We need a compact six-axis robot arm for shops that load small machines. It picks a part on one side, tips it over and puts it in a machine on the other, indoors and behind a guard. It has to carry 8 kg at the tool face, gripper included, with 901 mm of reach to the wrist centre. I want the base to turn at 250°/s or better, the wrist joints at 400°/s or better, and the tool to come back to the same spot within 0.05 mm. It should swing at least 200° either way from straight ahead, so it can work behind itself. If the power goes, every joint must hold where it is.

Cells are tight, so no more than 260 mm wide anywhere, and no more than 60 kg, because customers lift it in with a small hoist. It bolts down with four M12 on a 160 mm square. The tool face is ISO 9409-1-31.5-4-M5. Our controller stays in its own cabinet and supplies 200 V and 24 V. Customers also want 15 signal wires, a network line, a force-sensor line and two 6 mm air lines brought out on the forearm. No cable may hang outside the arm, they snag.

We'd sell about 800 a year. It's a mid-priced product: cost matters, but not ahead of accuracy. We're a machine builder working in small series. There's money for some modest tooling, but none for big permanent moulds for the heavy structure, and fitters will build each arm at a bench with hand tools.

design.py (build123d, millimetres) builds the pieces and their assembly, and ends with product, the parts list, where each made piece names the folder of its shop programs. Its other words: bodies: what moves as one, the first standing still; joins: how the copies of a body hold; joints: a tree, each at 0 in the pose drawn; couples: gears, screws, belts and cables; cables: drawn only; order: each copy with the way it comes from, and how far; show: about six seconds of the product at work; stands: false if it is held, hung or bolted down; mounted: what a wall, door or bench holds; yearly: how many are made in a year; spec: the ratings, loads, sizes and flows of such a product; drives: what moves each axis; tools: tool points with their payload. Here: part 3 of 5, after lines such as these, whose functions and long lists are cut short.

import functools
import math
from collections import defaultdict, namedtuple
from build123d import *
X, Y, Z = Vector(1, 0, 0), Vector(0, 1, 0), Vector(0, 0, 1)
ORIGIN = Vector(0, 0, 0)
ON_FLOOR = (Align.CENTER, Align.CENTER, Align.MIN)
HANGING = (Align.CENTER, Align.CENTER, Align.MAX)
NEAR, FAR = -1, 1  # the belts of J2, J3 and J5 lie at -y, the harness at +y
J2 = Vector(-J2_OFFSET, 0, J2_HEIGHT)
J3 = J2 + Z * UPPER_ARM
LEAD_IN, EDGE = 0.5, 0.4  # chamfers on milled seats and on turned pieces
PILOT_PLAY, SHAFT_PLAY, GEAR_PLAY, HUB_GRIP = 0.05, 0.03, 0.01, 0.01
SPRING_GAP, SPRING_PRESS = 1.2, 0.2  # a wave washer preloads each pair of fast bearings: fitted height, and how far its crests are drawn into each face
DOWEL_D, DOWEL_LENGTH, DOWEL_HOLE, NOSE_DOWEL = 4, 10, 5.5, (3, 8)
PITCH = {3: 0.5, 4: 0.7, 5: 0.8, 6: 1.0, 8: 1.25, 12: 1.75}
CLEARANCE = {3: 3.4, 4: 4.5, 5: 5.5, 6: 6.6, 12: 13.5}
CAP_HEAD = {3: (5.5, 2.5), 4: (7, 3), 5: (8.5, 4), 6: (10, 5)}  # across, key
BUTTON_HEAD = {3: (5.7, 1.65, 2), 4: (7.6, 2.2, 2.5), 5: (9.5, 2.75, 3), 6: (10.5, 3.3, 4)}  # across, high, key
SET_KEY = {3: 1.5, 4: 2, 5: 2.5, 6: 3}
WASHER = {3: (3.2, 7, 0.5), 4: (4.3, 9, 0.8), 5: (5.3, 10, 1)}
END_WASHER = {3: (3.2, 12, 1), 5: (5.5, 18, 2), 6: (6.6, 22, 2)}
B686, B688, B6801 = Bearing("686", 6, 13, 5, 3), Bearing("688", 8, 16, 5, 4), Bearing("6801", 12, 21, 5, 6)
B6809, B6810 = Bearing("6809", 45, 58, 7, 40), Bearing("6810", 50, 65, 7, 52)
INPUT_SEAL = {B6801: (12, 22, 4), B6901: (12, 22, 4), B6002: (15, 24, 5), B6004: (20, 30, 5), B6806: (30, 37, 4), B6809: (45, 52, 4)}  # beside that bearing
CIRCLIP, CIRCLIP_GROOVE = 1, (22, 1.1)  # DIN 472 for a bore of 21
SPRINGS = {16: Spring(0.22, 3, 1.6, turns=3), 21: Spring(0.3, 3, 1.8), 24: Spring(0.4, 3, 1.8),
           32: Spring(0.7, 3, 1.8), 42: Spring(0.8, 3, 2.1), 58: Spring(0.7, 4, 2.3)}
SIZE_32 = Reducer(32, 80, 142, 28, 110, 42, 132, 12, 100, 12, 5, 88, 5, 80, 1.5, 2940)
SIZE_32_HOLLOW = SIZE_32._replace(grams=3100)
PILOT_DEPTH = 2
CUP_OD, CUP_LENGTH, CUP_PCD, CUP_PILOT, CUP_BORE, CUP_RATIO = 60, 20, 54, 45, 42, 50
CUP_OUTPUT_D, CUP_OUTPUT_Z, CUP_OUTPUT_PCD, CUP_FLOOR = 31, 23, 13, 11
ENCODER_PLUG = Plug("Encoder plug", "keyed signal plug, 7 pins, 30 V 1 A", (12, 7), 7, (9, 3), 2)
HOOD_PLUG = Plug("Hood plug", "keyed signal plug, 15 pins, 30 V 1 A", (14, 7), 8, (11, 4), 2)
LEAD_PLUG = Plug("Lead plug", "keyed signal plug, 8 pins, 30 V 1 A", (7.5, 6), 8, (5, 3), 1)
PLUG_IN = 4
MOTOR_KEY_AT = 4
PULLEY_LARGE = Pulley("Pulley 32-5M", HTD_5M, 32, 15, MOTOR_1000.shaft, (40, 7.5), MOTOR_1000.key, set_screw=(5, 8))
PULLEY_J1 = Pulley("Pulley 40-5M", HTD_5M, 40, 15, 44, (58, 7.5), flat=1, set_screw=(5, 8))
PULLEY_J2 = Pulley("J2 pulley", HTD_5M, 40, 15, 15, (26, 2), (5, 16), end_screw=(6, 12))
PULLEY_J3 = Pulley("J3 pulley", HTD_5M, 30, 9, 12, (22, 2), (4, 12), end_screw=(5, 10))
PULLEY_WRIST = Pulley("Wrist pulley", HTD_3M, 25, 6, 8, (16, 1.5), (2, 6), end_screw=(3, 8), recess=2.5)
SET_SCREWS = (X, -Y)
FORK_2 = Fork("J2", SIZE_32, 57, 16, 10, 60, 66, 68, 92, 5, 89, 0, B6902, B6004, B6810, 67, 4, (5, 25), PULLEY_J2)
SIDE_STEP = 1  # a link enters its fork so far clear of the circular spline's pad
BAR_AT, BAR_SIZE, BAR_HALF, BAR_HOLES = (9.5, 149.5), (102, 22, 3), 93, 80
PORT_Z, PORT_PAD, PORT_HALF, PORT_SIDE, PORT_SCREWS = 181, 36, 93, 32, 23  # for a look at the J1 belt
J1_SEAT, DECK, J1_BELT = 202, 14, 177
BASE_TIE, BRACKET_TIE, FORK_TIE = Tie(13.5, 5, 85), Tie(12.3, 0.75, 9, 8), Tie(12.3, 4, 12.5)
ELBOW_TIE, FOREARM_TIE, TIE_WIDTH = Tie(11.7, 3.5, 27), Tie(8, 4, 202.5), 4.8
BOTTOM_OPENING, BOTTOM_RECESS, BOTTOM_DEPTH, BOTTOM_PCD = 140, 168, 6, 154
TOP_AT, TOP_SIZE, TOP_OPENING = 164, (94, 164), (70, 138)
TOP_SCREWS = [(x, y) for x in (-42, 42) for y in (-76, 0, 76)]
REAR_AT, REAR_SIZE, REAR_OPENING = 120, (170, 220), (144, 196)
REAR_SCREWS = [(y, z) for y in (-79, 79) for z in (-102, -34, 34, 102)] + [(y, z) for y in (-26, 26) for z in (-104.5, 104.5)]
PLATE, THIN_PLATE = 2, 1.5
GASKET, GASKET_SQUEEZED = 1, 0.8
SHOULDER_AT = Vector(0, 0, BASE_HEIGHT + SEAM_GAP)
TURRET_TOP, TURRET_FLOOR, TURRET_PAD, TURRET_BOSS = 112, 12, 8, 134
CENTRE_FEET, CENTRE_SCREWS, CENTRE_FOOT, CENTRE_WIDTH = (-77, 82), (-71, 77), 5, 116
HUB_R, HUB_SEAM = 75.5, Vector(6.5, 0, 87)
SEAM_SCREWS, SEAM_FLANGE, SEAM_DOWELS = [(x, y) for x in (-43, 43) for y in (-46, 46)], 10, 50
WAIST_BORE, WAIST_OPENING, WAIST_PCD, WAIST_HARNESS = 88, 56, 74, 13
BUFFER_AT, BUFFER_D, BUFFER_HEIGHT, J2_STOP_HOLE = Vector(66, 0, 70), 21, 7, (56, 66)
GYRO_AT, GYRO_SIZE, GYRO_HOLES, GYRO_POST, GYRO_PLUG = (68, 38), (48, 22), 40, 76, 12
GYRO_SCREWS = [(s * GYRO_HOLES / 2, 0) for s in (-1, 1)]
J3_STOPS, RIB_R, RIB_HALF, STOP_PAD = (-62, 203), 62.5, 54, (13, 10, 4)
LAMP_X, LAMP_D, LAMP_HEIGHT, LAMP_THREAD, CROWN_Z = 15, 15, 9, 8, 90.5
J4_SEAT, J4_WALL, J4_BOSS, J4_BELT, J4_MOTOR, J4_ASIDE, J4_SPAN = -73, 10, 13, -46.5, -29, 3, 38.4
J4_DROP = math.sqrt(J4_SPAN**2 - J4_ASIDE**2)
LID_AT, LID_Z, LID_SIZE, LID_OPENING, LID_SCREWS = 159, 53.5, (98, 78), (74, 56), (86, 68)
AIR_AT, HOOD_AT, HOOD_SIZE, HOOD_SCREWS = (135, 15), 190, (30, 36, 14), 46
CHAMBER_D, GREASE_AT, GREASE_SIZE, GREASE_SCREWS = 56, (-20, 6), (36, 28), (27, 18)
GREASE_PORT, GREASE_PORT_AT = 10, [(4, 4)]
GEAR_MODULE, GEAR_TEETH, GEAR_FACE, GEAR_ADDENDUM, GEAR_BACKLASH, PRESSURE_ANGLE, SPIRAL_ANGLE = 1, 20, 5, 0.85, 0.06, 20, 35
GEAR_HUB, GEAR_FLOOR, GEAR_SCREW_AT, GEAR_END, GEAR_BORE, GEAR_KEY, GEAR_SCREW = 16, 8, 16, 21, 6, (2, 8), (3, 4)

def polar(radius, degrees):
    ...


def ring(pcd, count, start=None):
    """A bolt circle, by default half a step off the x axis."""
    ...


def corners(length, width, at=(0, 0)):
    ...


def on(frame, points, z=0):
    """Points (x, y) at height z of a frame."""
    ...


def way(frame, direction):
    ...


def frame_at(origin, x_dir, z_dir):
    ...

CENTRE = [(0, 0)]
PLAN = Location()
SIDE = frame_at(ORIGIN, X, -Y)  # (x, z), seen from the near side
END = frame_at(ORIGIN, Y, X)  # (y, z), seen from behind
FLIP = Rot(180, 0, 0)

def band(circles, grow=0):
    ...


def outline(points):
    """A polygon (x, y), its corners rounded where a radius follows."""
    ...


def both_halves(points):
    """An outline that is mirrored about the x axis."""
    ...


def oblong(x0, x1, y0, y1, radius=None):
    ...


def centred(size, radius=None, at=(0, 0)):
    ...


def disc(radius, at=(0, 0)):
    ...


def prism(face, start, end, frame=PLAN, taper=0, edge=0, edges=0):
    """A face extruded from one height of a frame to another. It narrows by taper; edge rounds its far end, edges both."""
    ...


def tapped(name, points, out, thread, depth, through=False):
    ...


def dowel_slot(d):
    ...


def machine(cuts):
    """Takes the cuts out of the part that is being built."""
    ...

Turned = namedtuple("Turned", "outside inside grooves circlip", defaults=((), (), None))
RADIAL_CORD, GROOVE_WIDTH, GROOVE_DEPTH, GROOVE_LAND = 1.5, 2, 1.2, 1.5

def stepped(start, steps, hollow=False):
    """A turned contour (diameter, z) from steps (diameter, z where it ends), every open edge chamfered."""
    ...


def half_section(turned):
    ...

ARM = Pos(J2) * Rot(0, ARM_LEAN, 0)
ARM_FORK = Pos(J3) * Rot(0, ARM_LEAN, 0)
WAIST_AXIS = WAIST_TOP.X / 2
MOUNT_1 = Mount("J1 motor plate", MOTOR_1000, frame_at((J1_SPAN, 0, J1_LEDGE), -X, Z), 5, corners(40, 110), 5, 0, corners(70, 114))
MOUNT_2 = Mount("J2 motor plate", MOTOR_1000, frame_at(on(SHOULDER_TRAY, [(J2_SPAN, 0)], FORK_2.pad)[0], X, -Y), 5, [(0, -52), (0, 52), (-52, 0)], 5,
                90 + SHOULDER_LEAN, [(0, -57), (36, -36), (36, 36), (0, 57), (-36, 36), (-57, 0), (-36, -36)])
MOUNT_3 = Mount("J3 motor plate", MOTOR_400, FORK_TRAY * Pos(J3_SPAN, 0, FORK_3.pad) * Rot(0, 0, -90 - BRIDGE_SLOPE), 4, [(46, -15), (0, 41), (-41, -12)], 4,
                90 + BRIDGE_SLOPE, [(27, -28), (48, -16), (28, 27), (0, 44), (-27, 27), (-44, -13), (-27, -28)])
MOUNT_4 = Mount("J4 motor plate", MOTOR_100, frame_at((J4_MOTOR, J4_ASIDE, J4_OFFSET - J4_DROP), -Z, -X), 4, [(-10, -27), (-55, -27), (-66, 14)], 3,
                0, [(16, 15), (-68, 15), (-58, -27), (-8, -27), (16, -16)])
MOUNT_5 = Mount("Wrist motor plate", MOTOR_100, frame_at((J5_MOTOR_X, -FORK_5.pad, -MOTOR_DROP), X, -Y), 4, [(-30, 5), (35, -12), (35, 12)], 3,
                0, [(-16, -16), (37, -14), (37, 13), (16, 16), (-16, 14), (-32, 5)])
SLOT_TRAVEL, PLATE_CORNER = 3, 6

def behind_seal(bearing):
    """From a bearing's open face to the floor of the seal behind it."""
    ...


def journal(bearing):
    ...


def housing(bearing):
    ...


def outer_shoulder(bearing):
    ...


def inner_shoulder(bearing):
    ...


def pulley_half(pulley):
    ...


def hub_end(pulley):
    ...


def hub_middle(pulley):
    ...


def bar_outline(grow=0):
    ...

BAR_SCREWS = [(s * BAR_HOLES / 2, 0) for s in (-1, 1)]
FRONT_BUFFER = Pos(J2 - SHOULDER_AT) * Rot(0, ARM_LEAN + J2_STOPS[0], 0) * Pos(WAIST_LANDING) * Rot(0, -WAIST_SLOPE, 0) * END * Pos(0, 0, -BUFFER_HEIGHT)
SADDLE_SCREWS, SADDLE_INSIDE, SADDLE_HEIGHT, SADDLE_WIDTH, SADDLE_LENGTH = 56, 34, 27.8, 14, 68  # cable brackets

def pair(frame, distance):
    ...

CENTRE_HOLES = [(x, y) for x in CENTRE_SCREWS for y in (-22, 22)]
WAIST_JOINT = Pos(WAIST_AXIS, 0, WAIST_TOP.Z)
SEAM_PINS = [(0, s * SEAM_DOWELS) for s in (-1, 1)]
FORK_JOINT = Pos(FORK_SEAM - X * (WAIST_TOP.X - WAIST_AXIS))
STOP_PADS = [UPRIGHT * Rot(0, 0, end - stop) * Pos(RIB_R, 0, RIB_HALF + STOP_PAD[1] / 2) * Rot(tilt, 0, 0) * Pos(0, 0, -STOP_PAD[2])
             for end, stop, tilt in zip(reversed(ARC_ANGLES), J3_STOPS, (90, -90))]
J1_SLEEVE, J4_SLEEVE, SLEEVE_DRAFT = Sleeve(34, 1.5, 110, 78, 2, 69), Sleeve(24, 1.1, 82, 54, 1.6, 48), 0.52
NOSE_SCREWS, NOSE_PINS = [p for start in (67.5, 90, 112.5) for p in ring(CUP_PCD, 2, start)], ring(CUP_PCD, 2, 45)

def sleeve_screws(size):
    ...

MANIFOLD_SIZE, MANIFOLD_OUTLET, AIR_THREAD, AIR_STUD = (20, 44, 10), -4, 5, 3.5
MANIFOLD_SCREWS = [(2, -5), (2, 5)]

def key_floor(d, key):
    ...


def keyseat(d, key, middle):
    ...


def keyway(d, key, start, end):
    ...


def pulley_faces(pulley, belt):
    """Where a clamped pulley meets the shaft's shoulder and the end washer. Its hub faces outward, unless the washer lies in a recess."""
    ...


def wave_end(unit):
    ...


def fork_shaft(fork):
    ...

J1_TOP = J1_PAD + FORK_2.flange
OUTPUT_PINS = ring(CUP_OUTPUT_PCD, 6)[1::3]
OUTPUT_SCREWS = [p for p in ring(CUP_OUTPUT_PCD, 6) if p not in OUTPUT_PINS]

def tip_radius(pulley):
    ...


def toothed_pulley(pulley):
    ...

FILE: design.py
def make_j3_pulley():
    return toothed_pulley(PULLEY_J3)


def make_wrist_pulley():
    return toothed_pulley(PULLEY_WRIST)


# ================================================================ Sheet pieces and boards

# outline: a face; holes: (diameter, points); cuts: drilled and tapped after the laser.
Flat = namedtuple("Flat", "thickness outline holes cuts", defaults=((),))


def flat_piece(flat):
    with BuildPart() as plate:
        with BuildSketch():
            add(flat.outline)
            for d, points in flat.holes:
                with Locations(*points):
                    Circle(d / 2, mode=Mode.SUBTRACT)
        extrude(amount=flat.thickness)
        machine(flat.cuts)
    return plate.part


def motor_holes(motor):
    return ring(motor.pcd, motor.holes, 45)


def motor_plate(mount, *notches):
    motor, half = mount.motor, polar(SLOT_TRAVEL / 2, mount.slide)
    slots = [band([(x + s * half.X, y + s * half.Y, CLEARANCE[mount.screw] / 2) for s in (-1, 1)]) for x, y in mount.slots]
    face = band([(x, y, PLATE_CORNER) for x, y in mount.corners]).cut(*slots, *notches).face()
    threads = tapped("motor screws", on(PLAN, motor_holes(motor), mount.thickness), Z, motor.screw, mount.thickness, through=True)
    return Flat(mount.thickness, face, [(motor.pilot + 0.3, CENTRE)], [threads])


# Round panel connectors: places on the plate, body
Socket = namedtuple("Socket", "name bought places d length thread pitch flats nut grams")
POWER = Socket("Power connector", "circular power connector, 250 V, 6 pins of 23 A and 26 of 7.5 A", [(50, -52)], 36, 44, 32, 1.5, 36, 5, 120)
SIGNAL = Socket("Signal connector", "circular signal connector, 32 pins", [(-50, -13)], 29, 32, 20, 1.5, 30, 10, 55)
DATA = Socket("Data connector", "M12 panel socket with cap", [(38, 71), (60, 71)], 17, 17, 12, 1, 18, 6, 18)
AIR = Socket("Air fitting", "bulkhead push-in fitting for 6 mm tube", [(-54, -87), (54, -87)], 16, 20, 12, 1, 18, 6, 20)
DSUB_SCREWS, DSUB_BODY, DSUB_CUTOUT, JACK_POST = 33.3, (27.5, 10.7), (28.8, 11.4), (5, 5, 10)  # D-sub shell size A, IEC 60807; post: flats, height, stud
BRAKE_AT, USER_AT = (48, 27), (-48, 54)


def dsub_screws(at):
    return [(at[0] + s * DSUB_SCREWS / 2, at[1]) for s in (-1, 1)]


def dsub_cutout(at):
    """The shell's opening, with a slot to each jack post."""
    return (centred(DSUB_CUTOUT, 2, at) + band([(x, y, CLEARANCE[3] / 2) for x, y in dsub_screws(at)])).face()


BATTERY_SIZE, BATTERY_HOLES, BATTERY_PLUG = (44, 64), (35, 55), (15, 10)
HOLDER_HOLES = (2.65, [(-6, -23.25), (6, 23.25)])  # Keystone 2460 holder for an AA cell
# The 24 V to 5 V converter stands beside the cell on three pins (across, long)
CONVERTER_X, CONVERTER_SIZE, CONVERTER_PIN, CONVERTER_ROW = -15, (8.5, 11.6, 10.4), (1, 3), (-2.54, 0, 2.54)
STANDOFF, STANDOFF_D, BOARD, BOARD_HOLE = 8, 4.2, 1.6, 3.2
HOOD_HOLES = [(HOOD_AT - LID_AT, s * HOOD_SCREWS / 2) for s in (-1, 1)]
PLATE_EARTH = (50, 0)
MANIFOLD_AT = AIR_AT[0] - LID_AT - MANIFOLD_OUTLET
AIR_HOLES = [(AIR_AT[0] - LID_AT, s * AIR_AT[1]) for s in (-1, 1)]

CONNECTOR_PLATE = Flat(PLATE, centred(REAR_SIZE, 4).cut(dsub_cutout(BRAKE_AT), dsub_cutout(USER_AT)).face(),
                       [(CLEARANCE[4], [*REAR_SCREWS, PLATE_EARTH]), *((socket.thread + 0.3, socket.places) for socket in (POWER, SIGNAL, DATA, AIR))])
TOP_COVER = Flat(PLATE, centred(TOP_SIZE, 4), [(CLEARANCE[4], TOP_SCREWS), (STANDOFF_D, corners(*BATTERY_HOLES))])
BOTTOM_COVER = Flat(PLATE, disc(BOTTOM_RECESS / 2 - 0.5), [(CLEARANCE[4], ring(BOTTOM_PCD, 4))])
TOP_GASKET = Flat(GASKET, TOP_COVER.outline.cut(centred(TOP_OPENING, 8)).face(), TOP_COVER.holes[:1])
BOTTOM_GASKET = Flat(GASKET, BOTTOM_COVER.outline, [*BOTTOM_COVER.holes, (BOTTOM_OPENING, CENTRE)])
SIDE_BAR = Flat(BAR_SIZE[2], bar_outline(), [(CLEARANCE[6], BAR_SCREWS)])
PORT_COVER = Flat(THIN_PLATE, centred((PORT_SIDE, PORT_SIDE), 3), [(CLEARANCE[3], corners(PORT_SCREWS, PORT_SCREWS))])
GREASE_COVER = Flat(THIN_PLATE, centred(GREASE_SIZE, 3), [(CLEARANCE[3], corners(*GREASE_SCREWS))])
GREASE_GASKET = Flat(GASKET, GREASE_COVER.outline, [*GREASE_COVER.holes, (GREASE_PORT, GREASE_PORT_AT)])
FOREARM_LID = Flat(THIN_PLATE, centred(LID_SIZE, 4), [(CLEARANCE[3], [*corners(*LID_SCREWS), *HOOD_HOLES, *((MANIFOLD_AT + x, y) for x, y in MANIFOLD_SCREWS)]),
                                                      (11, AIR_HOLES), (16, [(HOOD_AT - LID_AT, 0)])])
J1_MOTOR_PLATE, J2_MOTOR_PLATE, J3_MOTOR_PLATE, WRIST_MOTOR_PLATE = (motor_plate(mount) for mount in (MOUNT_1, MOUNT_2, MOUNT_3, MOUNT_5))
J4_MOTOR_PLATE = motor_plate(MOUNT_4, band([(-J4_DROP, J4_ASIDE, 12), (-80, -15, 12)]))  # open, so that it comes off the harness


def make_connector_plate():
    return flat_piece(CONNECTOR_PLATE)


def make_top_gasket():
    return flat_piece(TOP_GASKET)


def make_bottom_gasket():
    return flat_piece(BOTTOM_GASKET)


def make_grease_gasket():
    return flat_piece(GREASE_GASKET)


def make_side_bar():
    return flat_piece(SIDE_BAR)


def make_top_cover():
    return flat_piece(TOP_COVER)


def make_bottom_cover():
    return flat_piece(BOTTOM_COVER)


def make_port_cover():
    return flat_piece(PORT_COVER)


def make_grease_cover():
    return flat_piece(GREASE_COVER)


def make_forearm_lid():
    return flat_piece(FOREARM_LID)


def make_j1_motor_plate():
    return flat_piece(J1_MOTOR_PLATE)


def make_j2_motor_plate():
    return flat_piece(J2_MOTOR_PLATE)


def make_j3_motor_plate():
    return flat_piece(J3_MOTOR_PLATE)

def make_j4_motor_plate():
    return flat_piece(J4_MOTOR_PLATE)


def make_wrist_motor_plate():
    return flat_piece(WRIST_MOTOR_PLATE)


def bracket_tongue():
    """The cable tie goes round its neck."""
    neck, end = BRACKET_TIE.flat / 2, BRACKET_TIE.at + TIE_WIDTH + 2
    return Rot(0, 0, -90) * both_halves([(0, -neck), (end, -neck), (end, -neck - 3, 1), (end + 3, -neck - 3, 1)])


def make_cable_bracket():
    t, a, h, end = THIN_PLATE, SADDLE_INSIDE / 2, SADDLE_HEIGHT, SADDLE_LENGTH / 2
    half = [(a, h, t), (a, 0, 2 * t), (end, 0), (end, t), (a + t, t, t), (a + t, h + t, 2 * t)]
    with BuildPart() as bracket:
        extrude(SIDE * outline(half + [(-p[0], *p[1:]) for p in reversed(half)]), SADDLE_WIDTH / 2, both=True)
        add(prism(bracket_tongue(), h, h + t))
        with Locations(*pair(PLAN, SADDLE_SCREWS)):
            Hole(CLEARANCE[4] / 2)
    return bracket.part


def make_gyro_board():
    return flat_piece(Flat(BOARD, centred(GYRO_SIZE), [(BOARD_HOLE, GYRO_SCREWS)]))


def make_battery_board():
    pins = CONVERTER_PIN[0], [(CONVERTER_X, y) for y in CONVERTER_ROW]
    return flat_piece(Flat(BOARD, centred(BATTERY_SIZE), [(BOARD_HOLE, corners(*BATTERY_HOLES)), HOLDER_HOLES, pins]))


# ================================================================ Bought pieces

def lathed(points):
    return SIDE * outline(points)


def o_rings(unit):
    """Bore, cord and height of the O-rings in the brim and, where no carrier seals in it, in the circular spline's face; each is squeezed by a fifth."""
    brim, face = (unit.outer_pcd - 2 * unit.screw - 6, unit.cord, 0.3 * unit.cord), (round((unit.pilot + unit.inner_pcd - unit.screw) / 2 - 1, 1), 1, unit.length - 0.3)
    return [brim] if unit.recess > GROOVE_LAND + GROOVE_WIDTH else [brim, face]


def groove(bore, cord, z):
    middle = (bore + cord) / 2
    return SIDE * oblong(middle - 0.65 * cord, middle + 0.65 * cord, z - cord / 2, z + cord / 2)


def race(unit, play):
    """The crossed roller race between the output bearing's rings."""
    r, middle = unit.spline / 2 + 1 - play, (unit.ring + 3) / 2
    return [(r, unit.ring - output_seal(unit)[2]), (r, middle + 2), (r + 2, middle), (r, middle - 2), (r, 3 + 10 * play)]


def output_seal(unit):
    """Bore, outside and width of the lip seal on the output bearing."""
    return unit.spline, unit.spline + 7, 3


def make_flexspline(unit):
    """The hat-shaped flexspline with the output bearing's outer ring."""
    r, cup, mouth = (unit.od - PILOT_PLAY) / 2, unit.cup / 2, unit.length - unit.recess - 1
    _, seal, width = output_seal(unit)
    with BuildPart() as part:
        revolve(lathed([(cup - 0.5, 1), (r - 12 - unit.screw, 1), (r - 12 - unit.screw, 0), (r - 0.5, 0), (r, 0.5), (r, unit.ring), (seal / 2, unit.ring),
                        (seal / 2, unit.ring - width), *race(unit, 0), (unit.spline / 2 + 1, 2), (cup, 2), (cup, mouth), (cup - 0.5, mouth)]), Axis.Z)
        revolve(groove(*o_rings(unit)[0]), Axis.Z, mode=Mode.SUBTRACT)
        with Locations(*ring(unit.outer_pcd, unit.outer_count)):
            Hole(CLEARANCE[unit.screw] / 2)
    return part.part


def make_circular_spline(unit):
    """The circular spline with the output bearing's inner ring."""
    r, cup, floor = (unit.spline - PILOT_PLAY) / 2, unit.cup / 2 + 0.02, unit.length - unit.recess - 0.5
    with BuildPart() as part:
        revolve(lathed([(cup + 1, 3.2), *reversed(race(unit, 0.02)), (r, unit.ring - output_seal(unit)[2]), (r, unit.length - 0.4), (r - 0.4, unit.length),
                        (unit.pilot / 2 + LEAD_IN, unit.length), (unit.pilot / 2, unit.length - 1), (unit.pilot / 2, floor), (cup, floor),
                        (cup, unit.length / 2), (cup + 1, unit.length / 2)]), Axis.Z)
        for size in o_rings(unit)[1:]:
            revolve(groove(*size), Axis.Z, mode=Mode.SUBTRACT)
        with Locations(*on(PLAN, ring(unit.inner_pcd, unit.inner_count), unit.length)):
            Cylinder(unit.screw / 2, 3 * unit.screw, align=HANGING, mode=Mode.SUBTRACT)
    return part.part


def make_wave_generator(cup, inner, key, foot, start, end):
    """A keyed hub with its cam and flexible bearing. It lies between the inner bearing's inner ring and the shaft's collar."""
    bore, cam = inner.bore / 2 + 1, cup / 2 - 0.55
    with BuildPart() as part:
        revolve(lathed([(bore, foot), (bore + 1, foot), (bore + 1, foot + 1), (bore + 4.5, foot + 1), (bore + 4.5, start), (cam, start), (cam, end),
                        (bore + 0.4, end), (bore, end - 0.4)]), Axis.Z)
        add(keyway(2 * bore, key, foot, end), mode=Mode.SUBTRACT)
    return part.part


def make_fork_wave_generator(fork):
    return make_wave_generator(fork.reducer.cup, fork.inner, fork.key, fork.boss, fork.reducer.length / 2, wave_end(fork.reducer))


J1_WHEEL, J4_WHEEL = Pos(0, 0, J1_BELT - J1_SEAT), Pos(0, 0, J4_SEAT - J4_BELT) * FLIP  # the pulleys' places in their reducers' frames


def make_hollow_wave_generator(unit, bearing, bore, collar_end, pulley, wheel):
    """The cam on its hardened hollow input shaft, with a seal's track beyond each bearing and two flats for the pulley."""
    neck, collar, seat, cam = journal(bearing) / 2, inner_shoulder(bearing) / 2, (pulley.bore - SHAFT_PLAY) / 2, unit.cup / 2 - 0.55
    start, stop = sorted((wheel * Pos(0, 0, z)).position.Z for z in (hub_end(pulley), pulley_half(pulley)))
    top = collar_end + SPRING_GAP + behind_seal(bearing) - 1
    with BuildPart() as part:
        revolve(lathed([(bore / 2, start), (seat - EDGE, start), (seat, start + EDGE), (seat, stop), (neck, stop), (neck, 0), (collar, 0), (collar, unit.length / 2),
                        (cam, unit.length / 2), (cam, wave_end(unit)), (collar, wave_end(unit)), (collar, collar_end), (neck, collar_end), (neck, top - 1),
                        (neck - EDGE, top), (bore / 2, top)]), Axis.Z)
        add([prism(oblong(pulley.bore / 2 - pulley.flat, 40, -20, 20), start, stop - 0.5, frame_at(ORIGIN, way(wheel, out), Z)) for out in SET_SCREWS], mode=Mode.SUBTRACT)
    return part.part


CUP_O_RING = (47, 1, 0.3)
CUP_RACE = [(22, CUP_FLOOR + 0.5), (22, 14), (23.5, 15.5), (22, 17), (22, CUP_LENGTH)]


def make_cup_circular_spline():
    r, pilot, bore = (CUP_OD - PILOT_PLAY) / 2, (CUP_PILOT - PILOT_PLAY) / 2, CUP_BORE / 2 + 0.02
    with BuildPart() as part:
        revolve(lathed([(bore, -PILOT_DEPTH), (pilot, -PILOT_DEPTH), (pilot, 0), (r, 0), (r, CUP_LENGTH - 0.5), (r - 0.5, CUP_LENGTH), *reversed(CUP_RACE[1:]),
                        (22, CUP_FLOOR), (bore, CUP_FLOOR)]), Axis.Z)
        revolve(groove(*CUP_O_RING), Axis.Z, mode=Mode.SUBTRACT)
        with Locations(*NOSE_SCREWS):
            Hole(CLEARANCE[3] / 2)
        add([prism(dowel_slot(NOSE_DOWEL[0]), 0, NOSE_DOWEL[1] / 2 + 1, frame_at(p, p, Z)) for p in on(PLAN, NOSE_PINS)], mode=Mode.SUBTRACT)
    return part.part


def make_cup_flexspline():
    """The cup with the output bearing's inner ring, which holds the pinion shaft's front bearing."""
    cup, boss, seat, relief = CUP_BORE / 2, (CUP_OUTPUT_D - PILOT_PLAY) / 2, CUP_FLOOR + B686.width, outer_shoulder(B686) / 2
    with BuildPart() as part:
        revolve(lathed([(cup - 0.5, 1), (cup, 1), (cup, CUP_FLOOR + 0.5), *((r - 0.02, z) for r, z in CUP_RACE), (boss, CUP_LENGTH), (boss, CUP_OUTPUT_Z - 0.4),
                        (boss - 0.4, CUP_OUTPUT_Z), (0, CUP_OUTPUT_Z), (0, seat + 0.5), (relief, seat + 0.5), (relief, seat), (housing(B686) / 2, seat),
                        (housing(B686) / 2, CUP_FLOOR), (cup - 0.5, CUP_FLOOR)]), Axis.Z)
        with Locations(*on(PLAN, OUTPUT_SCREWS, CUP_OUTPUT_Z)):
            Cylinder(1.5, 5.5, align=HANGING, mode=Mode.SUBTRACT)
        with Locations(*on(PLAN, OUTPUT_PINS, CUP_OUTPUT_Z)):
            Cylinder(DOWEL_D / 2, DOWEL_LENGTH / 2, align=HANGING, mode=Mode.SUBTRACT)
    return part.part


GEAR_R = GEAR_MODULE * GEAR_TEETH / 2
GEAR_CONE = GEAR_R * math.sqrt(2)
GEAR_TOE = 1 - GEAR_FACE / GEAR_CONE


def heel_point(side, height):
    """A point on the back cone, across the tooth gap and above the pitch cone."""
    return Vector(GEAR_R, side, GEAR_R) + Vector(1, 0, -1) * (height / math.sqrt(2))


def gap_flank(count):
    """Points (side, height) up one involute flank of a tooth gap, from the base circle to beyond the tip."""
    angle = math.radians(PRESSURE_ANGLE)
    base = GEAR_CONE * math.cos(angle)
    start = (math.pi * GEAR_MODULE + GEAR_BACKLASH) / 4 / GEAR_CONE - math.tan(angle) + angle
    last = math.sqrt(((GEAR_CONE + GEAR_ADDENDUM + 0.15) / base) ** 2 - 1)
    rolls = [last * k / (count - 1) for k in range(count)]
    spots = [(base * math.hypot(1, roll), start + roll - math.atan(roll)) for roll in rolls]
    return [(r * math.sin(a), r * math.cos(a) - GEAR_CONE) for r, a in spots]


def make_mitre_gear(hand):
    """hand is 1 for right and -1 for left. The cones' apex is the origin."""
    flank, tip = gap_flank(7), heel_point(0, GEAR_ADDENDUM)
    right, left = [heel_point(w, h) for w, h in flank], [heel_point(-w, h) for w, h in flank]
    root = heel_point(0, flank[0][1] - 0.7 * flank[0][0])
    twist = hand * math.degrees(math.tan(math.radians(SPIRAL_ANGLE)) * math.sqrt(2))
    sections = [Rot(0, 0, twist * math.log(s)) * Wire([Edge.make_three_point_arc(left[0] * s, root * s, right[0] * s), Edge.make_spline([p * s for p in right]),
                                                      Edge.make_line(right[-1] * s, left[-1] * s), Edge.make_spline([p * s for p in reversed(left)])])
                for s in (0.6, 0.75, 0.9, 1.05)]
    with BuildPart() as gear:
        revolve(lathed([(GEAR_BORE / 2, GEAR_FLOOR), (2 * GEAR_R * GEAR_TOE - GEAR_FLOOR, GEAR_FLOOR), (tip.X * GEAR_TOE, tip.Z * GEAR_TOE), (tip.X, tip.Z),
                        (GEAR_HUB / 2, 2 * GEAR_R - GEAR_HUB / 2), (GEAR_HUB / 2, GEAR_END, EDGE), (GEAR_BORE / 2, GEAR_END)]), Axis.Z)
        with PolarLocations(0, GEAR_TEETH, start_angle=90 / GEAR_TEETH):
            add(Solid.make_loft(sections), mode=Mode.SUBTRACT)
        add(keyway(GEAR_BORE, GEAR_KEY, GEAR_FLOOR, GEAR_END), mode=Mode.SUBTRACT)
        add([prism(disc(GEAR_SCREW[0] / 2), 0, GEAR_HUB, frame_at(Z * GEAR_SCREW_AT, Z, out)) for out in SET_SCREWS], mode=Mode.SUBTRACT)
    return gear.part


def make_motor_case(motor):
    with BuildPart() as case:
        add(prism(centred((motor.side, motor.side), motor.side / 12), 0, -motor.case))
        Cylinder(motor.pilot / 2, 2.5, align=ON_FLOOR)
        relief = CAP_HEAD[motor.screw][0] / 2 + 0.4
        with PolarLocations(0, 4, start_angle=45):
            add(prism(band([(motor.pcd / 2, 0, relief), (motor.pcd / 2 + 10, 0, relief + 7)]), -motor.flange, -motor.case), mode=Mode.SUBTRACT)
        with Locations(*motor_holes(motor)):
            Hole(CLEARANCE[motor.screw] / 2)
        Hole(motor.shaft / 2 + 0.02)
        add(prism(disc(motor.side / 4 + 0.4), -motor.flange - 3, 5 - motor.case), mode=Mode.SUBTRACT)
    return case.part


def motor_keyseat(motor):
    return keyseat(motor.shaft, motor.key, MOTOR_KEY_AT + motor.key[1] / 2)


def make_motor_rotor(motor):
    with BuildPart() as rotor:
        revolve(half_section(Turned(stepped(-motor.case - motor.brake - 3, [(motor.shaft - 0.02, 5.1 - motor.case), (motor.side / 2, -motor.flange - 3.1),
                                                                           (motor.shaft - 0.02, motor.shaft_length)]))), Axis.Z)
        machine([motor_keyseat(motor)])
    return rotor.part


def sockets(motor):
    """Frames of the power socket, on the brake, and of the encoder's socket."""
    return (frame_at((motor.side / 2 - 2, 0, -motor.case - motor.brake / 2), Y, X),
            frame_at((motor.side * 0.35 + 3, 0, -motor.case - motor.brake - 8), Y, X))


def plug_blade(plug, grip=0):
    """One corner is cut off, so that the plug fits one way only."""
    a, b = plug.blade[0] / 2, plug.blade[1] / 2
    return prism(outline([(x + math.copysign(grip, x), y + math.copysign(grip, y)) for x, y in ((-a, -b), (a, -b), (a, b / 3), (a - 2 * b / 3, b), (-a, b))]), 0, -PLUG_IN)


def motor_end(motor, socket, plug, start, length, bore_depth):
    with BuildPart() as can:
        add(prism(disc(socket.position.X - 0.2), -start, -start - length, edge=1))
        add(prism(centred((plug.size[0] + 2, plug.size[1] + 2), 1), 0, -6, socket))
        add(socket * plug_blade(plug), mode=Mode.SUBTRACT)
        add(prism(disc(motor.shaft / 2 + 0.3), -start, -start - bore_depth), mode=Mode.SUBTRACT)
    return can.part


def make_motor_brake(motor):
    return motor_end(motor, sockets(motor)[0], motor.plug, motor.case, motor.brake, motor.brake)


def make_motor_encoder(motor):
    return motor_end(motor, sockets(motor)[1], ENCODER_PLUG, motor.case + motor.brake, motor.encoder, 4)


def make_plug(size):
    with BuildPart() as plug:
        add(prism(centred(size.size, 1.5), 0, size.height))
        add(plug_blade(size, grip=0.02))
    return plug.part


def make_belt(driven, driver, span):
    """The belt's back, lying on the tips of both pulleys; its teeth are left off"""
    circles = [(0, 0, tip_radius(driven)), (span, 0, tip_radius(driver))]
    with BuildPart() as belt:
        extrude(band(circles, driven.tooth.back) - band(circles, 0.02), driven.belt / 2, both=True)
    return belt.part


def ball_race(bearing, play):
    """Where the rings meet, from the first face to the second: the balls stand in the inner ring's groove."""
    section, middle = bearing.od - bearing.bore, bearing.width / 2
    r = (bearing.bore + 0.32 * section) / 2 + play
    return [(r, 15 * play), (r, middle - 0.1 * section), (r - 0.05 * section, middle), (r, middle + 0.1 * section), (r, bearing.width - 15 * play)]


def make_inner_ring(bearing):
    r, w = bearing.bore / 2, bearing.width
    with BuildPart() as part:
        revolve(lathed([(r, 0.3), (r + 0.3, 0), *ball_race(bearing, 0), (r + 0.3, w), (r, w - 0.3)]), Axis.Z)
    return part.part


def make_outer_ring(bearing):
    """With balls and seals."""
    r, w, land = bearing.od / 2, bearing.width, bearing.od / 2 - 0.14 * (bearing.od - bearing.bore)
    with BuildPart() as part:
        revolve(lathed([(land, 0.3), (land, 0), (r - 0.3, 0), (r, 0.3), (r, w - 0.3), (r - 0.3, w), (land, w), (land, w - 0.3), *reversed(ball_race(bearing, 0.02))]), Axis.Z)
    return part.part


def wave_washer_size(bearing):
    """Bore and outside: it bears on the outer ring only."""
    return round(0.94 * bearing.od - 2), bearing.od - 0.3


def make_wave_washer(bearing):
    """Its crests press on the bearing and on the shoulder."""
    spring = SPRINGS[bearing.od]
    thickness = spring.turns * spring.strip  # nested turns are drawn as one band
    middle = (SPRING_GAP - thickness) / 2
    rims = [Edge.make_spline([polar(d / 2, angle) + Z * (middle + polar(middle + SPRING_PRESS, spring.waves * angle).X) for angle in range(0, 360, 15)], periodic=True)
            for d in wave_washer_size(bearing)]
    with BuildPart() as washer:
        add(Solid.extrude(Face.make_surface_from_curves(*rims), Z * thickness))
    return washer.part


def make_circlip():
    r, eyes = CIRCLIP_GROOVE[0] / 2, [polar(8.6, 60 + s * 22) for s in (-1, 1)]
    with BuildPart() as clip:
        with BuildSketch():
            Circle(r)
            Circle(r - 2.2, mode=Mode.SUBTRACT)
            Polygon((0, 0), *(tuple(eye * 2)[:2] for eye in eyes), align=None, mode=Mode.SUBTRACT)
            with Locations(*eyes):
                Circle(1.8)
                Circle(0.9, mode=Mode.SUBTRACT)
        extrude(amount=CIRCLIP)
    return clip.part


def make_o_ring(bore, cord):
    with BuildPart() as part:
        Torus((bore + cord) / 2, cord / 2)
    return part.part


def make_oil_seal(size):
    a, b, w = size[0] / 2, size[1] / 2, size[2]
    with BuildPart() as seal:
        revolve(lathed([(b - 1, 0), (b, 0), (b, w - 0.4), (b - 0.4, w), (a + 0.5, w), (a - 0.1, 1), (a + 0.4, 0.4), (a + 1, 0.4), (a + 1.2, w - 1), (b - 1, w - 1)]), Axis.Z)
    return seal.part


def hexagon(flats, start, end):
    return prism(outline(ring(flats / math.cos(math.pi / 6), 6, 0)), start, end)


def shank(d, length):
    return [(0, -length), (0.38 * d, -length), (d / 2, 0.12 * d - length), (d / 2, 0)]


def make_cap_screw(d, length):
    head, key = CAP_HEAD[d]
    with BuildPart() as screw:
        revolve(lathed([*shank(d, length), (head / 2, 0), (head / 2, 0.9 * d), (0.45 * head, d), (0, d)]), Axis.Z)
        add(hexagon(key, 0.45 * d, d), mode=Mode.SUBTRACT)
    return screw.part


def make_button_screw(d, length):
    head, height, key = BUTTON_HEAD[d]
    with BuildPart() as screw:
        revolve(lathed([*shank(d, length), (head / 2, 0), (head / 2, 0.2 * height), (0.42 * head, 0.65 * height), (0.6 * key, height), (0, height)]), Axis.Z)
        add(hexagon(key, 0.3 * height, height), mode=Mode.SUBTRACT)
    return screw.part


def make_set_screw(d, length):
    with BuildPart() as screw:
        revolve(lathed([*shank(d, length), (0, 0)]), Axis.Z)
        add(hexagon(SET_KEY[d], 0, -0.39 * length), mode=Mode.SUBTRACT)
    return screw.part


def make_washer(bore, outside, thickness):
    with BuildPart() as washer:
        Cylinder(outside / 2, thickness, align=ON_FLOOR)
        Hole(bore / 2)
    return washer.part


def make_nut(thread, flats, height):
    with BuildPart() as nut:
        add(hexagon(flats, 0, height))
        Hole(thread / 2)
    return nut.part


def make_insert_nut():
    with BuildPart() as nut:
        add(hexagon(5.5, 0, 2.4))
        add(prism(disc(2.6), 0, 4, edge=0.6))
        Hole(1.5)
    return nut.part


def make_jack_post():
    flats, height, stud = JACK_POST
    with BuildPart() as post:
        revolve(lathed([*shank(3, stud), (0, 0)]), Axis.Z)
        add(hexagon(flats, 0, height))
        add(prism(disc(1.4), 1, height), mode=Mode.SUBTRACT)
    return post.part


def make_dowel(d, length):
    with BuildPart() as dowel:
        revolve(half_section(Turned(stepped(0, [(d, length)]))), Axis.Z)
    return dowel.part


def make_key(side, length):
    with BuildPart() as key:
        with BuildSketch():
            SlotOverall(length, side)
        extrude(amount=side)
    return key.part


def make_standoff():
    with BuildPart() as standoff:
        Cylinder(STANDOFF_D / 2, STANDOFF, align=ON_FLOOR)
        Hole(1.5)
    return standoff.part


def socket_tail(socket):
    return PLATE + socket.nut + 1


def make_round_connector(socket):
    r, h, tail = socket.d / 2, socket.length, socket_tail(socket)
    with BuildPart() as connector:
        revolve(lathed([(0, -tail), (socket.thread / 2, -tail), (socket.thread / 2, 0), (r, 0), (r, 0.2 * h), (r - 2, 0.2 * h), (r - 2, 0.32 * h), (r, 0.32 * h),
                        (r, h, r / 4), (0.4 * r, h), (0.4 * r, h - 4), (0, h - 4)]), Axis.Z)
        with PolarLocations(r + 0.4, 12):
            add(prism(disc(1), 0.3 * h, h), mode=Mode.SUBTRACT)
        if socket is AIR:
            Hole(2)
    return connector.part


def make_dsub(length):
    with BuildPart() as connector:
        add(prism(centred((39, 12.5), 2), 0, 2))
        add(prism(centred(DSUB_BODY, 2), 0, -6))
        add(prism(centred((26, 16), 3), 2, length, edge=1.5))
        with Locations(*dsub_screws((0, 0))):
            Hole(1.6)
    return connector.part


def make_converter():
    with BuildPart() as converter:
        Box(*CONVERTER_SIZE, align=ON_FLOOR)
        add([prism(disc(CONVERTER_PIN[0] / 2, (0, y)), 0, -CONVERTER_PIN[1]) for y in CONVERTER_ROW])
    return converter.part


HOOD_SOCKET = frame_at(ORIGIN, Y, -Z)


def make_user_hood():
    """The D-sub socket's sloping housing on the forearm."""
    length, width, height = HOOD_SIZE
    with BuildPart() as hood:
        extrude(SIDE * outline([(4 - length / 2, 0), (length / 2 + 2, 0), (length / 2 + 2, 4), (2 - length / 2, height)]), width / 2, both=True)
        add(prism(centred((9, HOOD_SCREWS + 8), 3), 0, 2))
        add(prism(centred((25, 7), 2, (0, 7)), -length, 8 - length / 2, END), mode=Mode.SUBTRACT)
        add(HOOD_SOCKET * plug_blade(HOOD_PLUG), mode=Mode.SUBTRACT)
        with Locations((0, HOOD_SCREWS / 2), (0, -HOOD_SCREWS / 2)):
            Hole(1.6)
    return hood.part


AIR_TUBE, AIR_BODY, AIR_LENGTH, AIR_BORE = 6, 9.6, 15, 2.5  # push-in fittings


def make_air_elbow():
    port = 7.2
    with BuildPart() as elbow:
        Cylinder(AIR_THREAD / 2, AIR_STUD, align=HANGING)
        add(prism(disc(5), 0, port + 5.2, edge=1))
        add(prism(disc(AIR_BODY / 2, (0, port)), -2, -AIR_LENGTH, END))
        add(hexagon(4, port + 2.7, port + 6), mode=Mode.SUBTRACT)
        add(prism(disc(AIR_TUBE / 2, (0, port)), -5.5, -AIR_LENGTH, END), mode=Mode.SUBTRACT)
        add(prism(disc(AIR_BORE / 2), -AIR_STUD, port + 1.6), mode=Mode.SUBTRACT)
        add(prism(disc(AIR_BORE / 2 - 0.1, (0, port)), 0, -6, END), mode=Mode.SUBTRACT)
    return elbow.part


def make_air_inlet():
    with BuildPart() as fitting:
        revolve(lathed([(AIR_BORE / 2, -AIR_STUD), (AIR_THREAD / 2, -AIR_STUD), (AIR_THREAD / 2, 0), (AIR_BODY / 2, 0), (AIR_BODY / 2, AIR_LENGTH, 0.8),
                        (AIR_TUBE / 2, AIR_LENGTH), (AIR_TUBE / 2, 2.5), (AIR_BORE / 2, 2.5)]), Axis.Z)
        add(hexagon(3, 0, 2.5), mode=Mode.SUBTRACT)
    return fitting.part


SCOOP_TAIL, LAMP_TAIL, LUG_THICKNESS = 11, 14, 0.8


def make_scoop_socket():
    with BuildPart() as socket:
        Cylinder(4, SCOOP_TAIL, align=HANGING)
        add(prism(centred((26, 10), 2), 0, 3))
        add(prism(disc(2.8), 3, -3), mode=Mode.SUBTRACT)
        add(Pos(0, 0, -SCOOP_TAIL) * FLIP * plug_blade(LEAD_PLUG), mode=Mode.SUBTRACT)
    return socket.part


def make_lamp():
    r = LAMP_D / 2
    with BuildPart() as lamp:
        revolve(lathed([(0, -LAMP_TAIL), (LAMP_THREAD / 2, -LAMP_TAIL), (LAMP_THREAD / 2, 0), (r, 0), (r, LAMP_HEIGHT, 6), (0, LAMP_HEIGHT)]), Axis.Z)
        add(Pos(0, 0, -LAMP_TAIL) * FLIP * plug_blade(LEAD_PLUG), mode=Mode.SUBTRACT)
    return lamp.part


def make_buffer():
    with BuildPart() as buffer:
        revolve(lathed([*shank(5, 8), (BUFFER_D / 2, 0), (BUFFER_D / 2, BUFFER_HEIGHT, 1), (0, BUFFER_HEIGHT)]), Axis.Z)
    return buffer.part


def make_stop_pad():
    with BuildPart() as pad:
        Box(*STOP_PAD, align=(Align.MIN, Align.CENTER, Align.MIN))
    return pad.part


def make_earth_lug():
    with BuildPart() as lug:
        extrude(band([(0, 0, 4), (0, -11, 2)]), LUG_THICKNESS)
        Hole(WASHER[4][0] / 2)
    return lug.part


def make_cable_tie(size):
    loop = [(0, 0, size.bundle), *((-size.bundle - size.post, y, size.post) for y in ((size.flat / 2, -size.flat / 2) if size.flat else (0,)))]
    with BuildPart() as tie:
        with BuildSketch():
            add(band(loop, 1.2))
            add(centred((6, 5), 1, (0, -size.bundle - 2.5)))
            add(band(loop), mode=Mode.SUBTRACT)
        extrude(amount=TIE_WIDTH)
    return tie.part


def make_hole_plug():
    with BuildPart() as plug:
        revolve(lathed([(0, -5), (5.2, -5), (5.7, -4), (5.7, 0), (7, 0), (7, 1.2, 1), (0, 1.2)]), Axis.Z)
    return plug.part


# ================================================================ Assembly: every copy's place, its body, and the order of work

PLACES, BOUGHT, JOINS, COUPLES, DRIVES, JOINTS = defaultdict(list), {}, [], [], [], []
BODIES = defaultdict(list, base=[])


def fit(piece, body, *places):
    """Registers copies of a piece, and gives their names."""
    names = [f"{piece}-{len(PLACES[piece]) + k + 1}" for k in range(len(places))]
    PLACES[piece] += places
    BODIES[body] += names
    return names


def buy(piece, body, *places, **words):
    BOUGHT[piece] = words
    return fit(piece, body, *places)


def press(names, into):
    JOINS.extend([name, into[0], "press"] for name in names)
    return names


def put(names, side=None, travel=60):
    return {"put": names, "from": list(side), "travel": travel} if side else {"put": names}


def aside(name, steps, side, travel):
    """A group that is built on the bench and then brought in."""
    return [{"group": name, "steps": steps}, put(["@" + name], side, travel)]


def standing(points, out):
    return [frame_at(p, Plane(origin=p, z_dir=out).x_dir, out) for p in points]


def threads(male, d, pitch, points, start, end):
    return [{"male": male, "d": d, "pitch": pitch, "from": [x, y, start], "to": [x, y, end]} for x, y in points]


STANDARDS = {"Cap": ("ISO4762", "blackened steel"), "Button": ("ISO7380", "stainless steel"), "Set": ("ISO4026", "blackened steel")}


def screws(kind, d, length, body, frame, points, z=0):
    """Screws that bear on height z of a frame and point down it. All but the earth screws go in with medium thread locker."""
    out, (standard, finish) = way(frame, Z), STANDARDS[kind]
    names = buy(f"{kind} screw M{d}x{length}", body, *standing(on(frame, points, z), out), bought=f"{standard} M{d}x{length}", finish=finish)
    return put(names, out, length + 4)


def bearing(size, place, shaft_body, housing_body):
    """Inner ring and outer ring."""
    words = {"bought": f"BEARING {size.name}"}
    if size.bore >= 30:
        words = {"bought": f"ball bearing {size.name}-2RS, {size.bore} x {size.od} x {size.width}", "material": "bearing steel 100Cr6", "grams": size.grams / 2}
    return buy(f"Bearing {size.name} inner", shaft_body, place, finish="steel", **words), buy(f"Bearing {size.name} outer", housing_body, place, finish="steel", **words)


def o_ring(size, body, frame):
    bore, cord, z = size
    return buy(f"O-ring {bore:g}x{cord:g}", body, frame * Pos(0, 0, z), bought=f"ORING {bore:g}x{cord:g}", material="rubber NBR", finish="black rubber")


def oil_seal(size, body, frame, top):
    """Its lip looks down the frame, toward the grease."""
    return buy(f"Oil seal {size[0]}", body, frame * Pos(0, 0, top - size[2]), bought="radial shaft seal {} x {} x {}".format(*size), material="rubber NBR", finish="black rubber")


def wave_washer(size, body, place):
    spring, (bore, outside) = SPRINGS[size.od], wave_washer_size(size)
    name = f"wave washer {bore} x {outside:g} x {spring.strip}, {spring.free} high when free, {spring.waves} waves" + f", {spring.turns} nested turns" * (spring.turns > 1)
    return buy(f"Wave washer {size.od}", body, place, bought=name, material="spring steel", finish="blackened steel", flexible=True)


def sealed_carrier(carrier, unit, outer, body, frame, travel, top=None):
    """The carrier gets its O-ring, shaft seal and wave washer on the bench, and slides over its bearing. A seal at its top goes in from outside."""
    out, start = way(frame, Z), unit.length - unit.recess
    cord = o_ring((unit.pilot - 2 * RADIAL_CORD, RADIAL_CORD, start + GROOVE_LAND + GROOVE_WIDTH / 2), body, frame)
    seal = oil_seal(INPUT_SEAL[outer], body, frame, top or start + SPRING_GAP + behind_seal(outer))
    steps = [put(carrier), put(cord, -out, 10), put(press(seal, carrier), out if top else -out, 20), put(wave_washer(outer, body, frame * Pos(0, 0, start + outer.width)), -out, 20)]
    return aside(f"sealed {carrier[0]}", steps, out, travel)


def reducer(axis, unit, frame, flex_body, spline_body):
    """The unit's three parts, and the steps that seat its splines on the brim's O-ring. The wave generator follows with its bearings."""
    words = {"bought": f"strain wave reducer size {unit.size}, {unit.ratio}:1, {'hollow ' * (axis in ('J1', 'J4'))}hat type with crossed roller bearing",
             "material": "alloy steel 42CrMo4"}
    holes = threads(False, unit.screw, PITCH[unit.screw], ring(unit.inner_pcd, unit.inner_count), unit.length, unit.length - 3 * unit.screw)
    flex = buy(f"{axis} flexspline", flex_body, frame, finish="blackened steel", grams=round(0.43 * unit.grams), **words)
    spline = buy(f"{axis} circular spline", spline_body, frame, finish="steel", grams=round(0.41 * unit.grams), threads=holes, **words)
    wave = buy(f"{axis} wave generator", f"{axis} input", frame, finish="steel", grams=round(0.16 * unit.grams), **words)
    brim, *face = (o_ring(size, body, frame) for size, body in zip(o_rings(unit), (flex_body, spline_body)))
    out, length = way(frame, Z), 5 * math.ceil((unit.ring + 1.5 * unit.screw) / 5)
    steps = [put(brim, out), put(flex + spline, out, 110), put(press(oil_seal(output_seal(unit), flex_body, frame, unit.ring), flex), out, 40),
             screws("Cap", unit.screw, length, flex_body, frame, ring(unit.outer_pcd, unit.outer_count), unit.ring), *(put(seal, out, 20) for seal in face)]
    return flex, spline, wave, steps


def hollow_input(axis, size, frame, top, wave, link, link_body, output_body):
    """The step that seals the link's wall, and those that press both bearings on the hollow shaft on the bench and slide it home."""
    out, body = way(frame, Z), f"{axis} input"
    (low_in, low_out), (top_in, top_out) = bearing(size, frame * Pos(0, 0, -size.width), body, link_body), bearing(size, frame * Pos(0, 0, top), body, output_body)
    seal = put(press(oil_seal(INPUT_SEAL[size], link_body, frame * FLIP, behind_seal(size)), link), out)
    return seal, aside(f"{axis} shaft", [put(wave), put(press(low_in, wave) + low_out, -out, 50), put(press(top_in, wave) + top_out, out, 20)], out, 100)


def hinge(name, on_body, moves, frame, **more):
    JOINTS.append({"name": name, "type": "hinge", "on": on_body, "moves": moves, "at": list(frame.position), "axis": list(way(frame, Z)), **more})


def geared_axis(axis, on_body, moves, frame, ratio, wave, output):
    hinge(axis, on_body, moves, frame, range=AXES[axis].range)
    hinge(f"{axis} input", on_body, f"{axis} input", frame)
    COUPLES.append({"follows": f"{axis} input", "drive": axis, "ratio": ratio, "between": wave + output, "unit": True})


def key_in(seat, body, frame):
    side, length = seat.size
    return put(buy(f"Key {side}x{length}", body, frame * frame_at(seat.points[0], Z, X), bought=f"parallel key DIN 6885 A {side} x {side} x {length}",
                   material="steel C45", finish="steel"), way(frame, X), side + 2)


def set_screws(size, bore, key, flat, body, frame, z, travel):
    """Two, a quarter turn apart; where there is a key, the first bears on it."""
    tips = key_floor(bore, key) + key[0] if key else bore / 2 - flat, bore / 2 - (flat or 0.01)
    return [{**screws("Set", *size, body, frame * frame_at(Z * z, Z, out), CENTRE, tip + size[1]), "travel": travel} for out, tip in zip(SET_SCREWS, tips)]


def pulley_on(pulley, body, frame, side, travel=45):
    wheel = fit(pulley.name, body, frame)
    return wheel, [put(wheel, side, travel), *set_screws(pulley.set_screw, pulley.bore, pulley.key, pulley.flat, body, frame, hub_middle(pulley), 50 if pulley.key else 12)]


def clamped_pulley(pulley, seat, body, frame, belt):
    """Key, pulley, washer and end screw of a solid shaft."""
    out, (_, face), (thread, length) = way(frame, Z), pulley_faces(pulley, belt), pulley.end_screw
    wheel = fit(pulley.name, body, frame * Pos(0, 0, belt) * (PLAN if pulley.recess else FLIP))
    washer = buy(f"End washer M{thread}", body, frame * Pos(0, 0, face), bought="wide washer {} x {} x {}".format(*END_WASHER[thread]), material="steel C45", finish="zinc steel")
    return wheel, [key_in(seat, body, frame), put(wheel, out, 45), put(washer, out, 10), screws("Button", thread, length, body, frame, CENTRE, face + END_WASHER[thread][2])]


def plug_in(size, body, socket, into):
    plug = buy(size.name, body, socket, bought=size.bought, material="PBT-GF30 V0", finish="black plastic", grams=size.grams)
    return put(press(plug, into), way(socket, Z), 2 * PLUG_IN)  # the plugs latch in their sockets


# Overall ratios are 101, 100, 100, 80, 80 and 50, so that no motor passes 6,000 rpm at full speed. The reducers' inputs then run at 3,970, 4,000,
# 4,800, 3,830, 6,000 and 6,000 rpm; in grease they may run at 4,800, 4,800, 5,600, 6,500, 7,300 and 7,300. Rated and peak torque lie within what motor
# and belt give at 70 % efficiency, and within the reducers' limits for average torque (217, 217, 113, 44, 35, 18 N m) and repeated peak (395, 395,
# 178, 73, 56, 23 N m). The ranges are the controller's, which also keeps the links from meeting each other.
Rating = namedtuple("Rating", "range speed rated peak")
AXES = {"J1": Rating([-240, 240], 294, 153, 395), "J2": Rating([-158, 65], 300, 217, 395), "J3": Rating([-61, 202], 360, 87, 178),
        "J4": Rating([-200, 200], 450, 16.6, 53), "J5": Rating([-135, 135], 450, 16.6, 37), "J6": Rating([-360, 360], 720, 9.4, 23)}
PLUGS = {}


def belt_drive(axis, body, link, mount, driver, driven, wheel, shaft, belt_at, side, travel, hub_out=True, belt_first=False):
    """The motor on its plate with its pulley, brought in from a side, screwed down and belted to the wheel on the joint's shaft."""
    motor, frame, turning = mount.motor, link * mount.frame, f"{axis} motor"
    out, label = way(frame, Z), f"Motor {motor.watts} W"
    words = {"bought": f"AC servo motor 200 V {motor.watts} W, {motor.torque} N m, with 24 V brake and absolute encoder"}
    plate = fit(mount.name, body, frame)
    case = buy(f"{label} stator", body, frame, finish="black paint", grams=round(0.55 * motor.grams), **words)
    rotor = buy(f"{label} rotor", turning, frame, finish="steel", grams=round(0.2 * motor.grams), **words)
    brake = buy(f"{label} brake", body, frame, finish="dark grey paint", grams=round(0.2 * motor.grams), **words)
    encoder = buy(f"{label} encoder", body, frame, finish="black plastic", grams=round(0.05 * motor.grams), **words)
    PLUGS[axis] = [(size, frame * socket) for size, socket in zip((motor.plug, ENCODER_PLUG), sockets(motor))]
    middle = frame * Pos(0, 0, (belt_at - frame.position).dot(out))
    pinion, pinion_steps = pulley_on(driver, turning, middle * FLIP if hub_out else middle, out)
    span, pitch = middle.position - belt_at, driver.tooth.pitch
    length = pitch * round(2 * span.length / pitch + (driver.count + driven.count) / 2 + 0.1)
    belt = buy(f"{axis} belt", body, frame_at(belt_at, span, out), bought=f"timing belt HTD {length}-{pitch}M-{driver.belt}", material="rubber CR", finish="black rubber")
    washers = buy(f"Washer M{mount.screw}", body, *standing(on(frame, mount.slots, mount.thickness * (side.dot(out) > -0.5)), out if side.dot(out) > -0.5 else -out),
                  bought=f"ISO7089 M{mount.screw}", finish="zinc steel")
    heads = frame * Pos(0, 0, mount.thickness) if side.dot(out) > -0.5 else frame * FLIP
    slots = mount.slots if side.dot(out) > -0.5 else [(x, -y) for x, y in mount.slots]
    parallel = Vector(next(joint["axis"] for joint in JOINTS if joint["name"] == shaft)).dot(out) > 0
    hinge(turning, body, turning, frame if parallel else frame * FLIP)
    COUPLES.append({"follows": turning, "drive": shaft, "between": pinion + wheel, "belt": belt[0]})
    DRIVES.append({"joint": axis, "by": case + rotor, "rated": AXES[axis].rated, "peak": AXES[axis].peak, "speed": AXES[axis].speed, "brake": True})
    bench = [put(case + rotor + brake + encoder), key_in(motor_keyseat(motor), turning, frame), *pinion_steps, put(plate, out, 45),
             screws("Cap", motor.screw, motor.flange + mount.thickness, body, frame * FLIP, [(x, -y) for x, y in motor_holes(motor)], motor.flange),
             *(plug_in(size, body, socket, can) for (size, socket), can in zip(PLUGS[axis], (brake, encoder)))]
    steps = [*aside(f"{axis} drive", bench, side, travel), put(washers, way(heads, Z), 12),
             screws("Cap", mount.screw, {3: 10, 4: 12, 5: 14}[mount.screw], body, heads, slots, WASHER[mount.screw][2])]
    # Where the plate covers the pulleys, the belt hangs on the wheel first and the motor's pulley enters it. The others are walked over a rim
    # while the plate is slid in. Sliding the plate out tensions them.
    return [put(belt, side, travel), *steps] if belt_first else [*steps, {"put": belt, "in_place": "wound"}]


def inner_link(fork, centre, link, outer_body, inner_body):
    """Support bearing and reducer go into the inner link on the bench. Gives those steps, and the wave generator."""
    frame = Pos(centre) * SIDE * Pos(0, 0, fork.seat)
    support, eye = bearing(fork.support, Pos(centre) * SIDE * Pos(0, 0, -fork.half), outer_body, inner_body)
    flex, _, wave, steps = reducer(fork.name, fork.reducer, frame, inner_body, outer_body)
    geared_axis(fork.name, outer_body, inner_body, Pos(centre) * SIDE * FLIP, -fork.reducer.ratio, wave, flex)
    return [put(support + press(eye, link), Y, 20), *steps], wave


def into_fork(name, steps, side, travel):
    """A link comes in clear of the near cheek, and is then set over onto its pad."""
    return [{"group": name, "steps": steps}, {"put": ["@" + name], "path": [list(Y * SIDE_STEP), list(side * travel)]}]


def input_cartridge(axis, frame, seat, wave, inner, outer):
    """Wave generator and bearings are pressed on the shaft on the bench, so that no press force passes through balls."""
    shaft, out = fit(f"{axis} shaft", f"{axis} input", frame), way(frame, Z)
    return [put(shaft), key_in(seat, f"{axis} input", frame), put(press(wave, shaft), -out, 50),
            *(put(press(ring_in, shaft) + ring_out, side, 55) for (ring_in, ring_out), side in ((inner, -out), (outer, out)))]


def close_fork(fork, centre, body, inner_body, wave, trunnion_steps=lambda trunnion: [put(trunnion, Y)]):
    """The trunnion slides in from the far side and carries the link; then input shaft, carrier and pulley come from the near side."""
    unit, axis, (_, seats) = fork.reducer, fork.name, fork_shaft(fork)
    frame, far, top = Pos(centre) * SIDE * Pos(0, 0, fork.seat), Pos(centre) * SIDE * FLIP, fork.pad + fork.flange
    bench = input_cartridge(axis, frame, seats[0], wave, bearing(fork.inner, frame * Pos(0, 0, fork.boss - fork.inner.width), f"{axis} input", inner_body),
                            bearing(fork.outer, frame * Pos(0, 0, unit.length - unit.recess), f"{axis} input", body))
    carrier, trunnion = fit(f"{axis} carrier", body, frame), fit(f"{axis} trunnion", body, far)
    steps = [*trunnion_steps(trunnion), screws("Cap", fork.trunnion_screw, 2 * fork.flange + 2, body, far, ring(fork.trunnion_pcd, 4), top),
             *aside(f"{axis} shaft", bench, -Y, 110), *sealed_carrier(carrier, unit, fork.outer, body, frame, 70, top - fork.seat),
             screws("Cap", unit.screw, {3: 16, 4: 20, 5: 25}[unit.screw], body, frame, ring(unit.inner_pcd, unit.inner_count), top - fork.seat)]
    wheel, wheel_steps = clamped_pulley(fork.pulley, seats[1], f"{axis} input", frame, fork.belt - fork.seat)
    return wheel, steps + wheel_steps


def cover(piece, body, frame, d, length, points, thickness, kind="Button"):
    return [put(fit(piece, body, frame), way(frame, Z), 45), screws(kind, d, length, body, frame, points, thickness)]


def dowels(body, frame, points, into, piece="Dowel", size=(DOWEL_D, DOWEL_LENGTH)):
    pins = buy(piece, body, *standing(on(frame, points, -size[1] / 2), way(frame, Z)), bought="ISO2338 {}x{}".format(*size), finish="steel")
    return put(press(pins, into), way(frame, Z), 15)


def lock_nuts(thread, pitch, body, frame, points, thickness):
    out, words = way(frame, -Z), {"bought": f"ISO4035 M{thread}x{pitch}", "finish": "zinc steel"}
    if thread == POWER.thread:
        words = {"bought": f"lock nut DIN 46319 M{thread}x{pitch}", "material": "brass C360", "finish": "nickel", "threads": threads(False, thread, pitch, CENTRE, 0, POWER.nut)}
    return put(buy(f"Lock nut M{thread}", body, *standing(on(frame, points, -thickness), out), **words), out, 20)


def insert_nuts(body, frame, points, thickness):
    out = way(frame, -Z)
    return put(buy("Insert nut M3", body, *standing(on(frame, points, -thickness), out), bought="ISO10511 M3", finish="zinc steel"), out, 10)


def earth_point(frame):
    """A toothed washer that bites into the metal, and the wire's lug on it."""
    out = way(frame, Z)
    washer = buy("Toothed lock washer", "base", frame, bought="toothed lock washer DIN 6798 A 4.3", material="spring steel", finish="zinc steel")
    lug = buy("Earth lug", "base", frame * Pos(0, 0, WASHER[4][2]), bought="ring terminal M4 for the earth wire", material="copper", finish="tin")
    return [put(washer, out, 10), put(lug, out, 10)]

def buffer_on(body, frame):
    return put(buy("Buffer", body, frame, bought="urethane buffer 21 x 7 with M5 steel stud", finish="black rubber", grams=6,
                   threads=threads(True, 5, PITCH[5], CENTRE, 0, -8)), way(frame, Z), 15)


def base_and_shoulder():
    frame, link = frame_at(Z * J1_SEAT, Y, Z), Pos(SHOULDER_AT)
    base, shoulder, carrier = fit("Base", "base", PLAN), fit("Shoulder", "shoulder", link), fit("J1 carrier", "shoulder", frame)
    _, spline, wave, unit_steps = reducer("J1", SIZE_32_HOLLOW, frame, "base", "shoulder")
    seal, shaft_steps = hollow_input("J1", B6809, frame, SIZE_32.length - SIZE_32.recess, wave, base, "base", "shoulder")
    geared_axis("J1", "base", "shoulder", frame, SIZE_32_HOLLOW.ratio + 1, wave, spline)
    wheel, wheel_steps = pulley_on(PULLEY_J1, "J1 input", frame * J1_WHEEL, -Z)
    wheel_steps[0] = {"put": wheel, "path": [list(-Z * 30), list(X * 270)]}
    drive = belt_drive("J1", "base", PLAN, MOUNT_1, PULLEY_LARGE, PULLEY_J1, wheel, "J1 input", Z * J1_BELT, X, 120)
    drive[1] = {"put": drive[1]["put"], "path": [list(Z * 6), list(X * drive[1]["travel"])]}  # lifted over the rear opening's sill
    drive.insert(2, drive.pop())  # the belt passes both rims while the plate is still free to slide forward
    buffer = buffer_on("shoulder", link * FRONT_BUFFER)
    return [put(base), seal, *unit_steps, *shaft_steps, *wheel_steps, *drive, put(shoulder, Z, 30), *sealed_carrier(carrier, SIZE_32, B6809, "shoulder", frame, 320),
            screws("Cap", 5, 30, "shoulder", frame, ring(SIZE_32.inner_pcd, SIZE_32.inner_count), J1_TOP), buffer,
            put(fit("J1 cable sleeve", "shoulder", frame * Pos(0, 0, J1_TOP + J1_SLEEVE.thickness) * FLIP), Z, 400),
            screws("Button", 3, 6, "shoulder", frame, sleeve_screws(J1_SLEEVE), J1_TOP + J1_SLEEVE.thickness),
            {"put": fit("Centre cover", "shoulder", link * Pos(0, 0, TURRET_TOP)), "path": [list(Z * 14), list((X + Z) * 14), list(X * 190)]},
            screws("Button", 4, 12, "shoulder", link, CENTRE_HOLES, TURRET_TOP + CENTRE_FOOT)]


def upper_arm():
    body, up, waist_frame = "upper arm", way(ARM, Z), ARM * Pos(HUB_SEAM)
    hub, waist, fork = fit("Arm hub", body, ARM), fit("Arm waist", body, waist_frame), fit("Arm fork", body, ARM_FORK)
    hub_steps, wave = inner_link(FORK_2, J2, hub, "shoulder", body)
    buffer = buffer_on(body, ARM * Pos(BUFFER_AT) * END)
    wheel, fork_steps = close_fork(FORK_2, J2, "shoulder", body, wave)
    pads = buy("Stop pad", body, *(ARM_FORK * place for place in STOP_PADS), bought="urethane pad {} x {} x {}, 95 Shore A".format(*STOP_PAD), material="TPU", finish="black rubber")
    JOINS.extend([pad, *fork, "glue"] for pad in pads)
    top = [put(fork), put(pads, Y, 15), dowels(body, ARM_FORK * FORK_JOINT * FLIP, SEAM_PINS, fork), put(waist, -up, 20),
           screws("Cap", 6, 20, body, waist_frame * WAIST_JOINT * FLIP, ring(WAIST_PCD, 6), SEAM_FLANGE)]
    seam = [{"put": screws("Cap", 6, 20, body, waist_frame, [p for p in SEAM_SCREWS if p[1] * side > 0], SEAM_FLANGE)["put"],
             "path": [list(up * 21), list(Y * side * 80)]} for side in (NEAR, FAR)]
    return [*into_fork("hub", [put(hub), *hub_steps, buffer, dowels(body, waist_frame * Pos(WAIST_AXIS, 0), SEAM_PINS, hub)], Z, 170), *fork_steps,
            *belt_drive("J2", "shoulder", Pos(SHOULDER_AT), MOUNT_2, PULLEY_LARGE, PULLEY_J2, wheel, "J2 input", J2 - Y * FORK_2.belt, -Y, 185, hub_out=False),
            *aside("fork and waist", top, up, 30), *seam]


LAMP_SOCKET = Pos(J3) * Pos(LAMP_X, 0, CROWN_Z - LAMP_TAIL) * FLIP
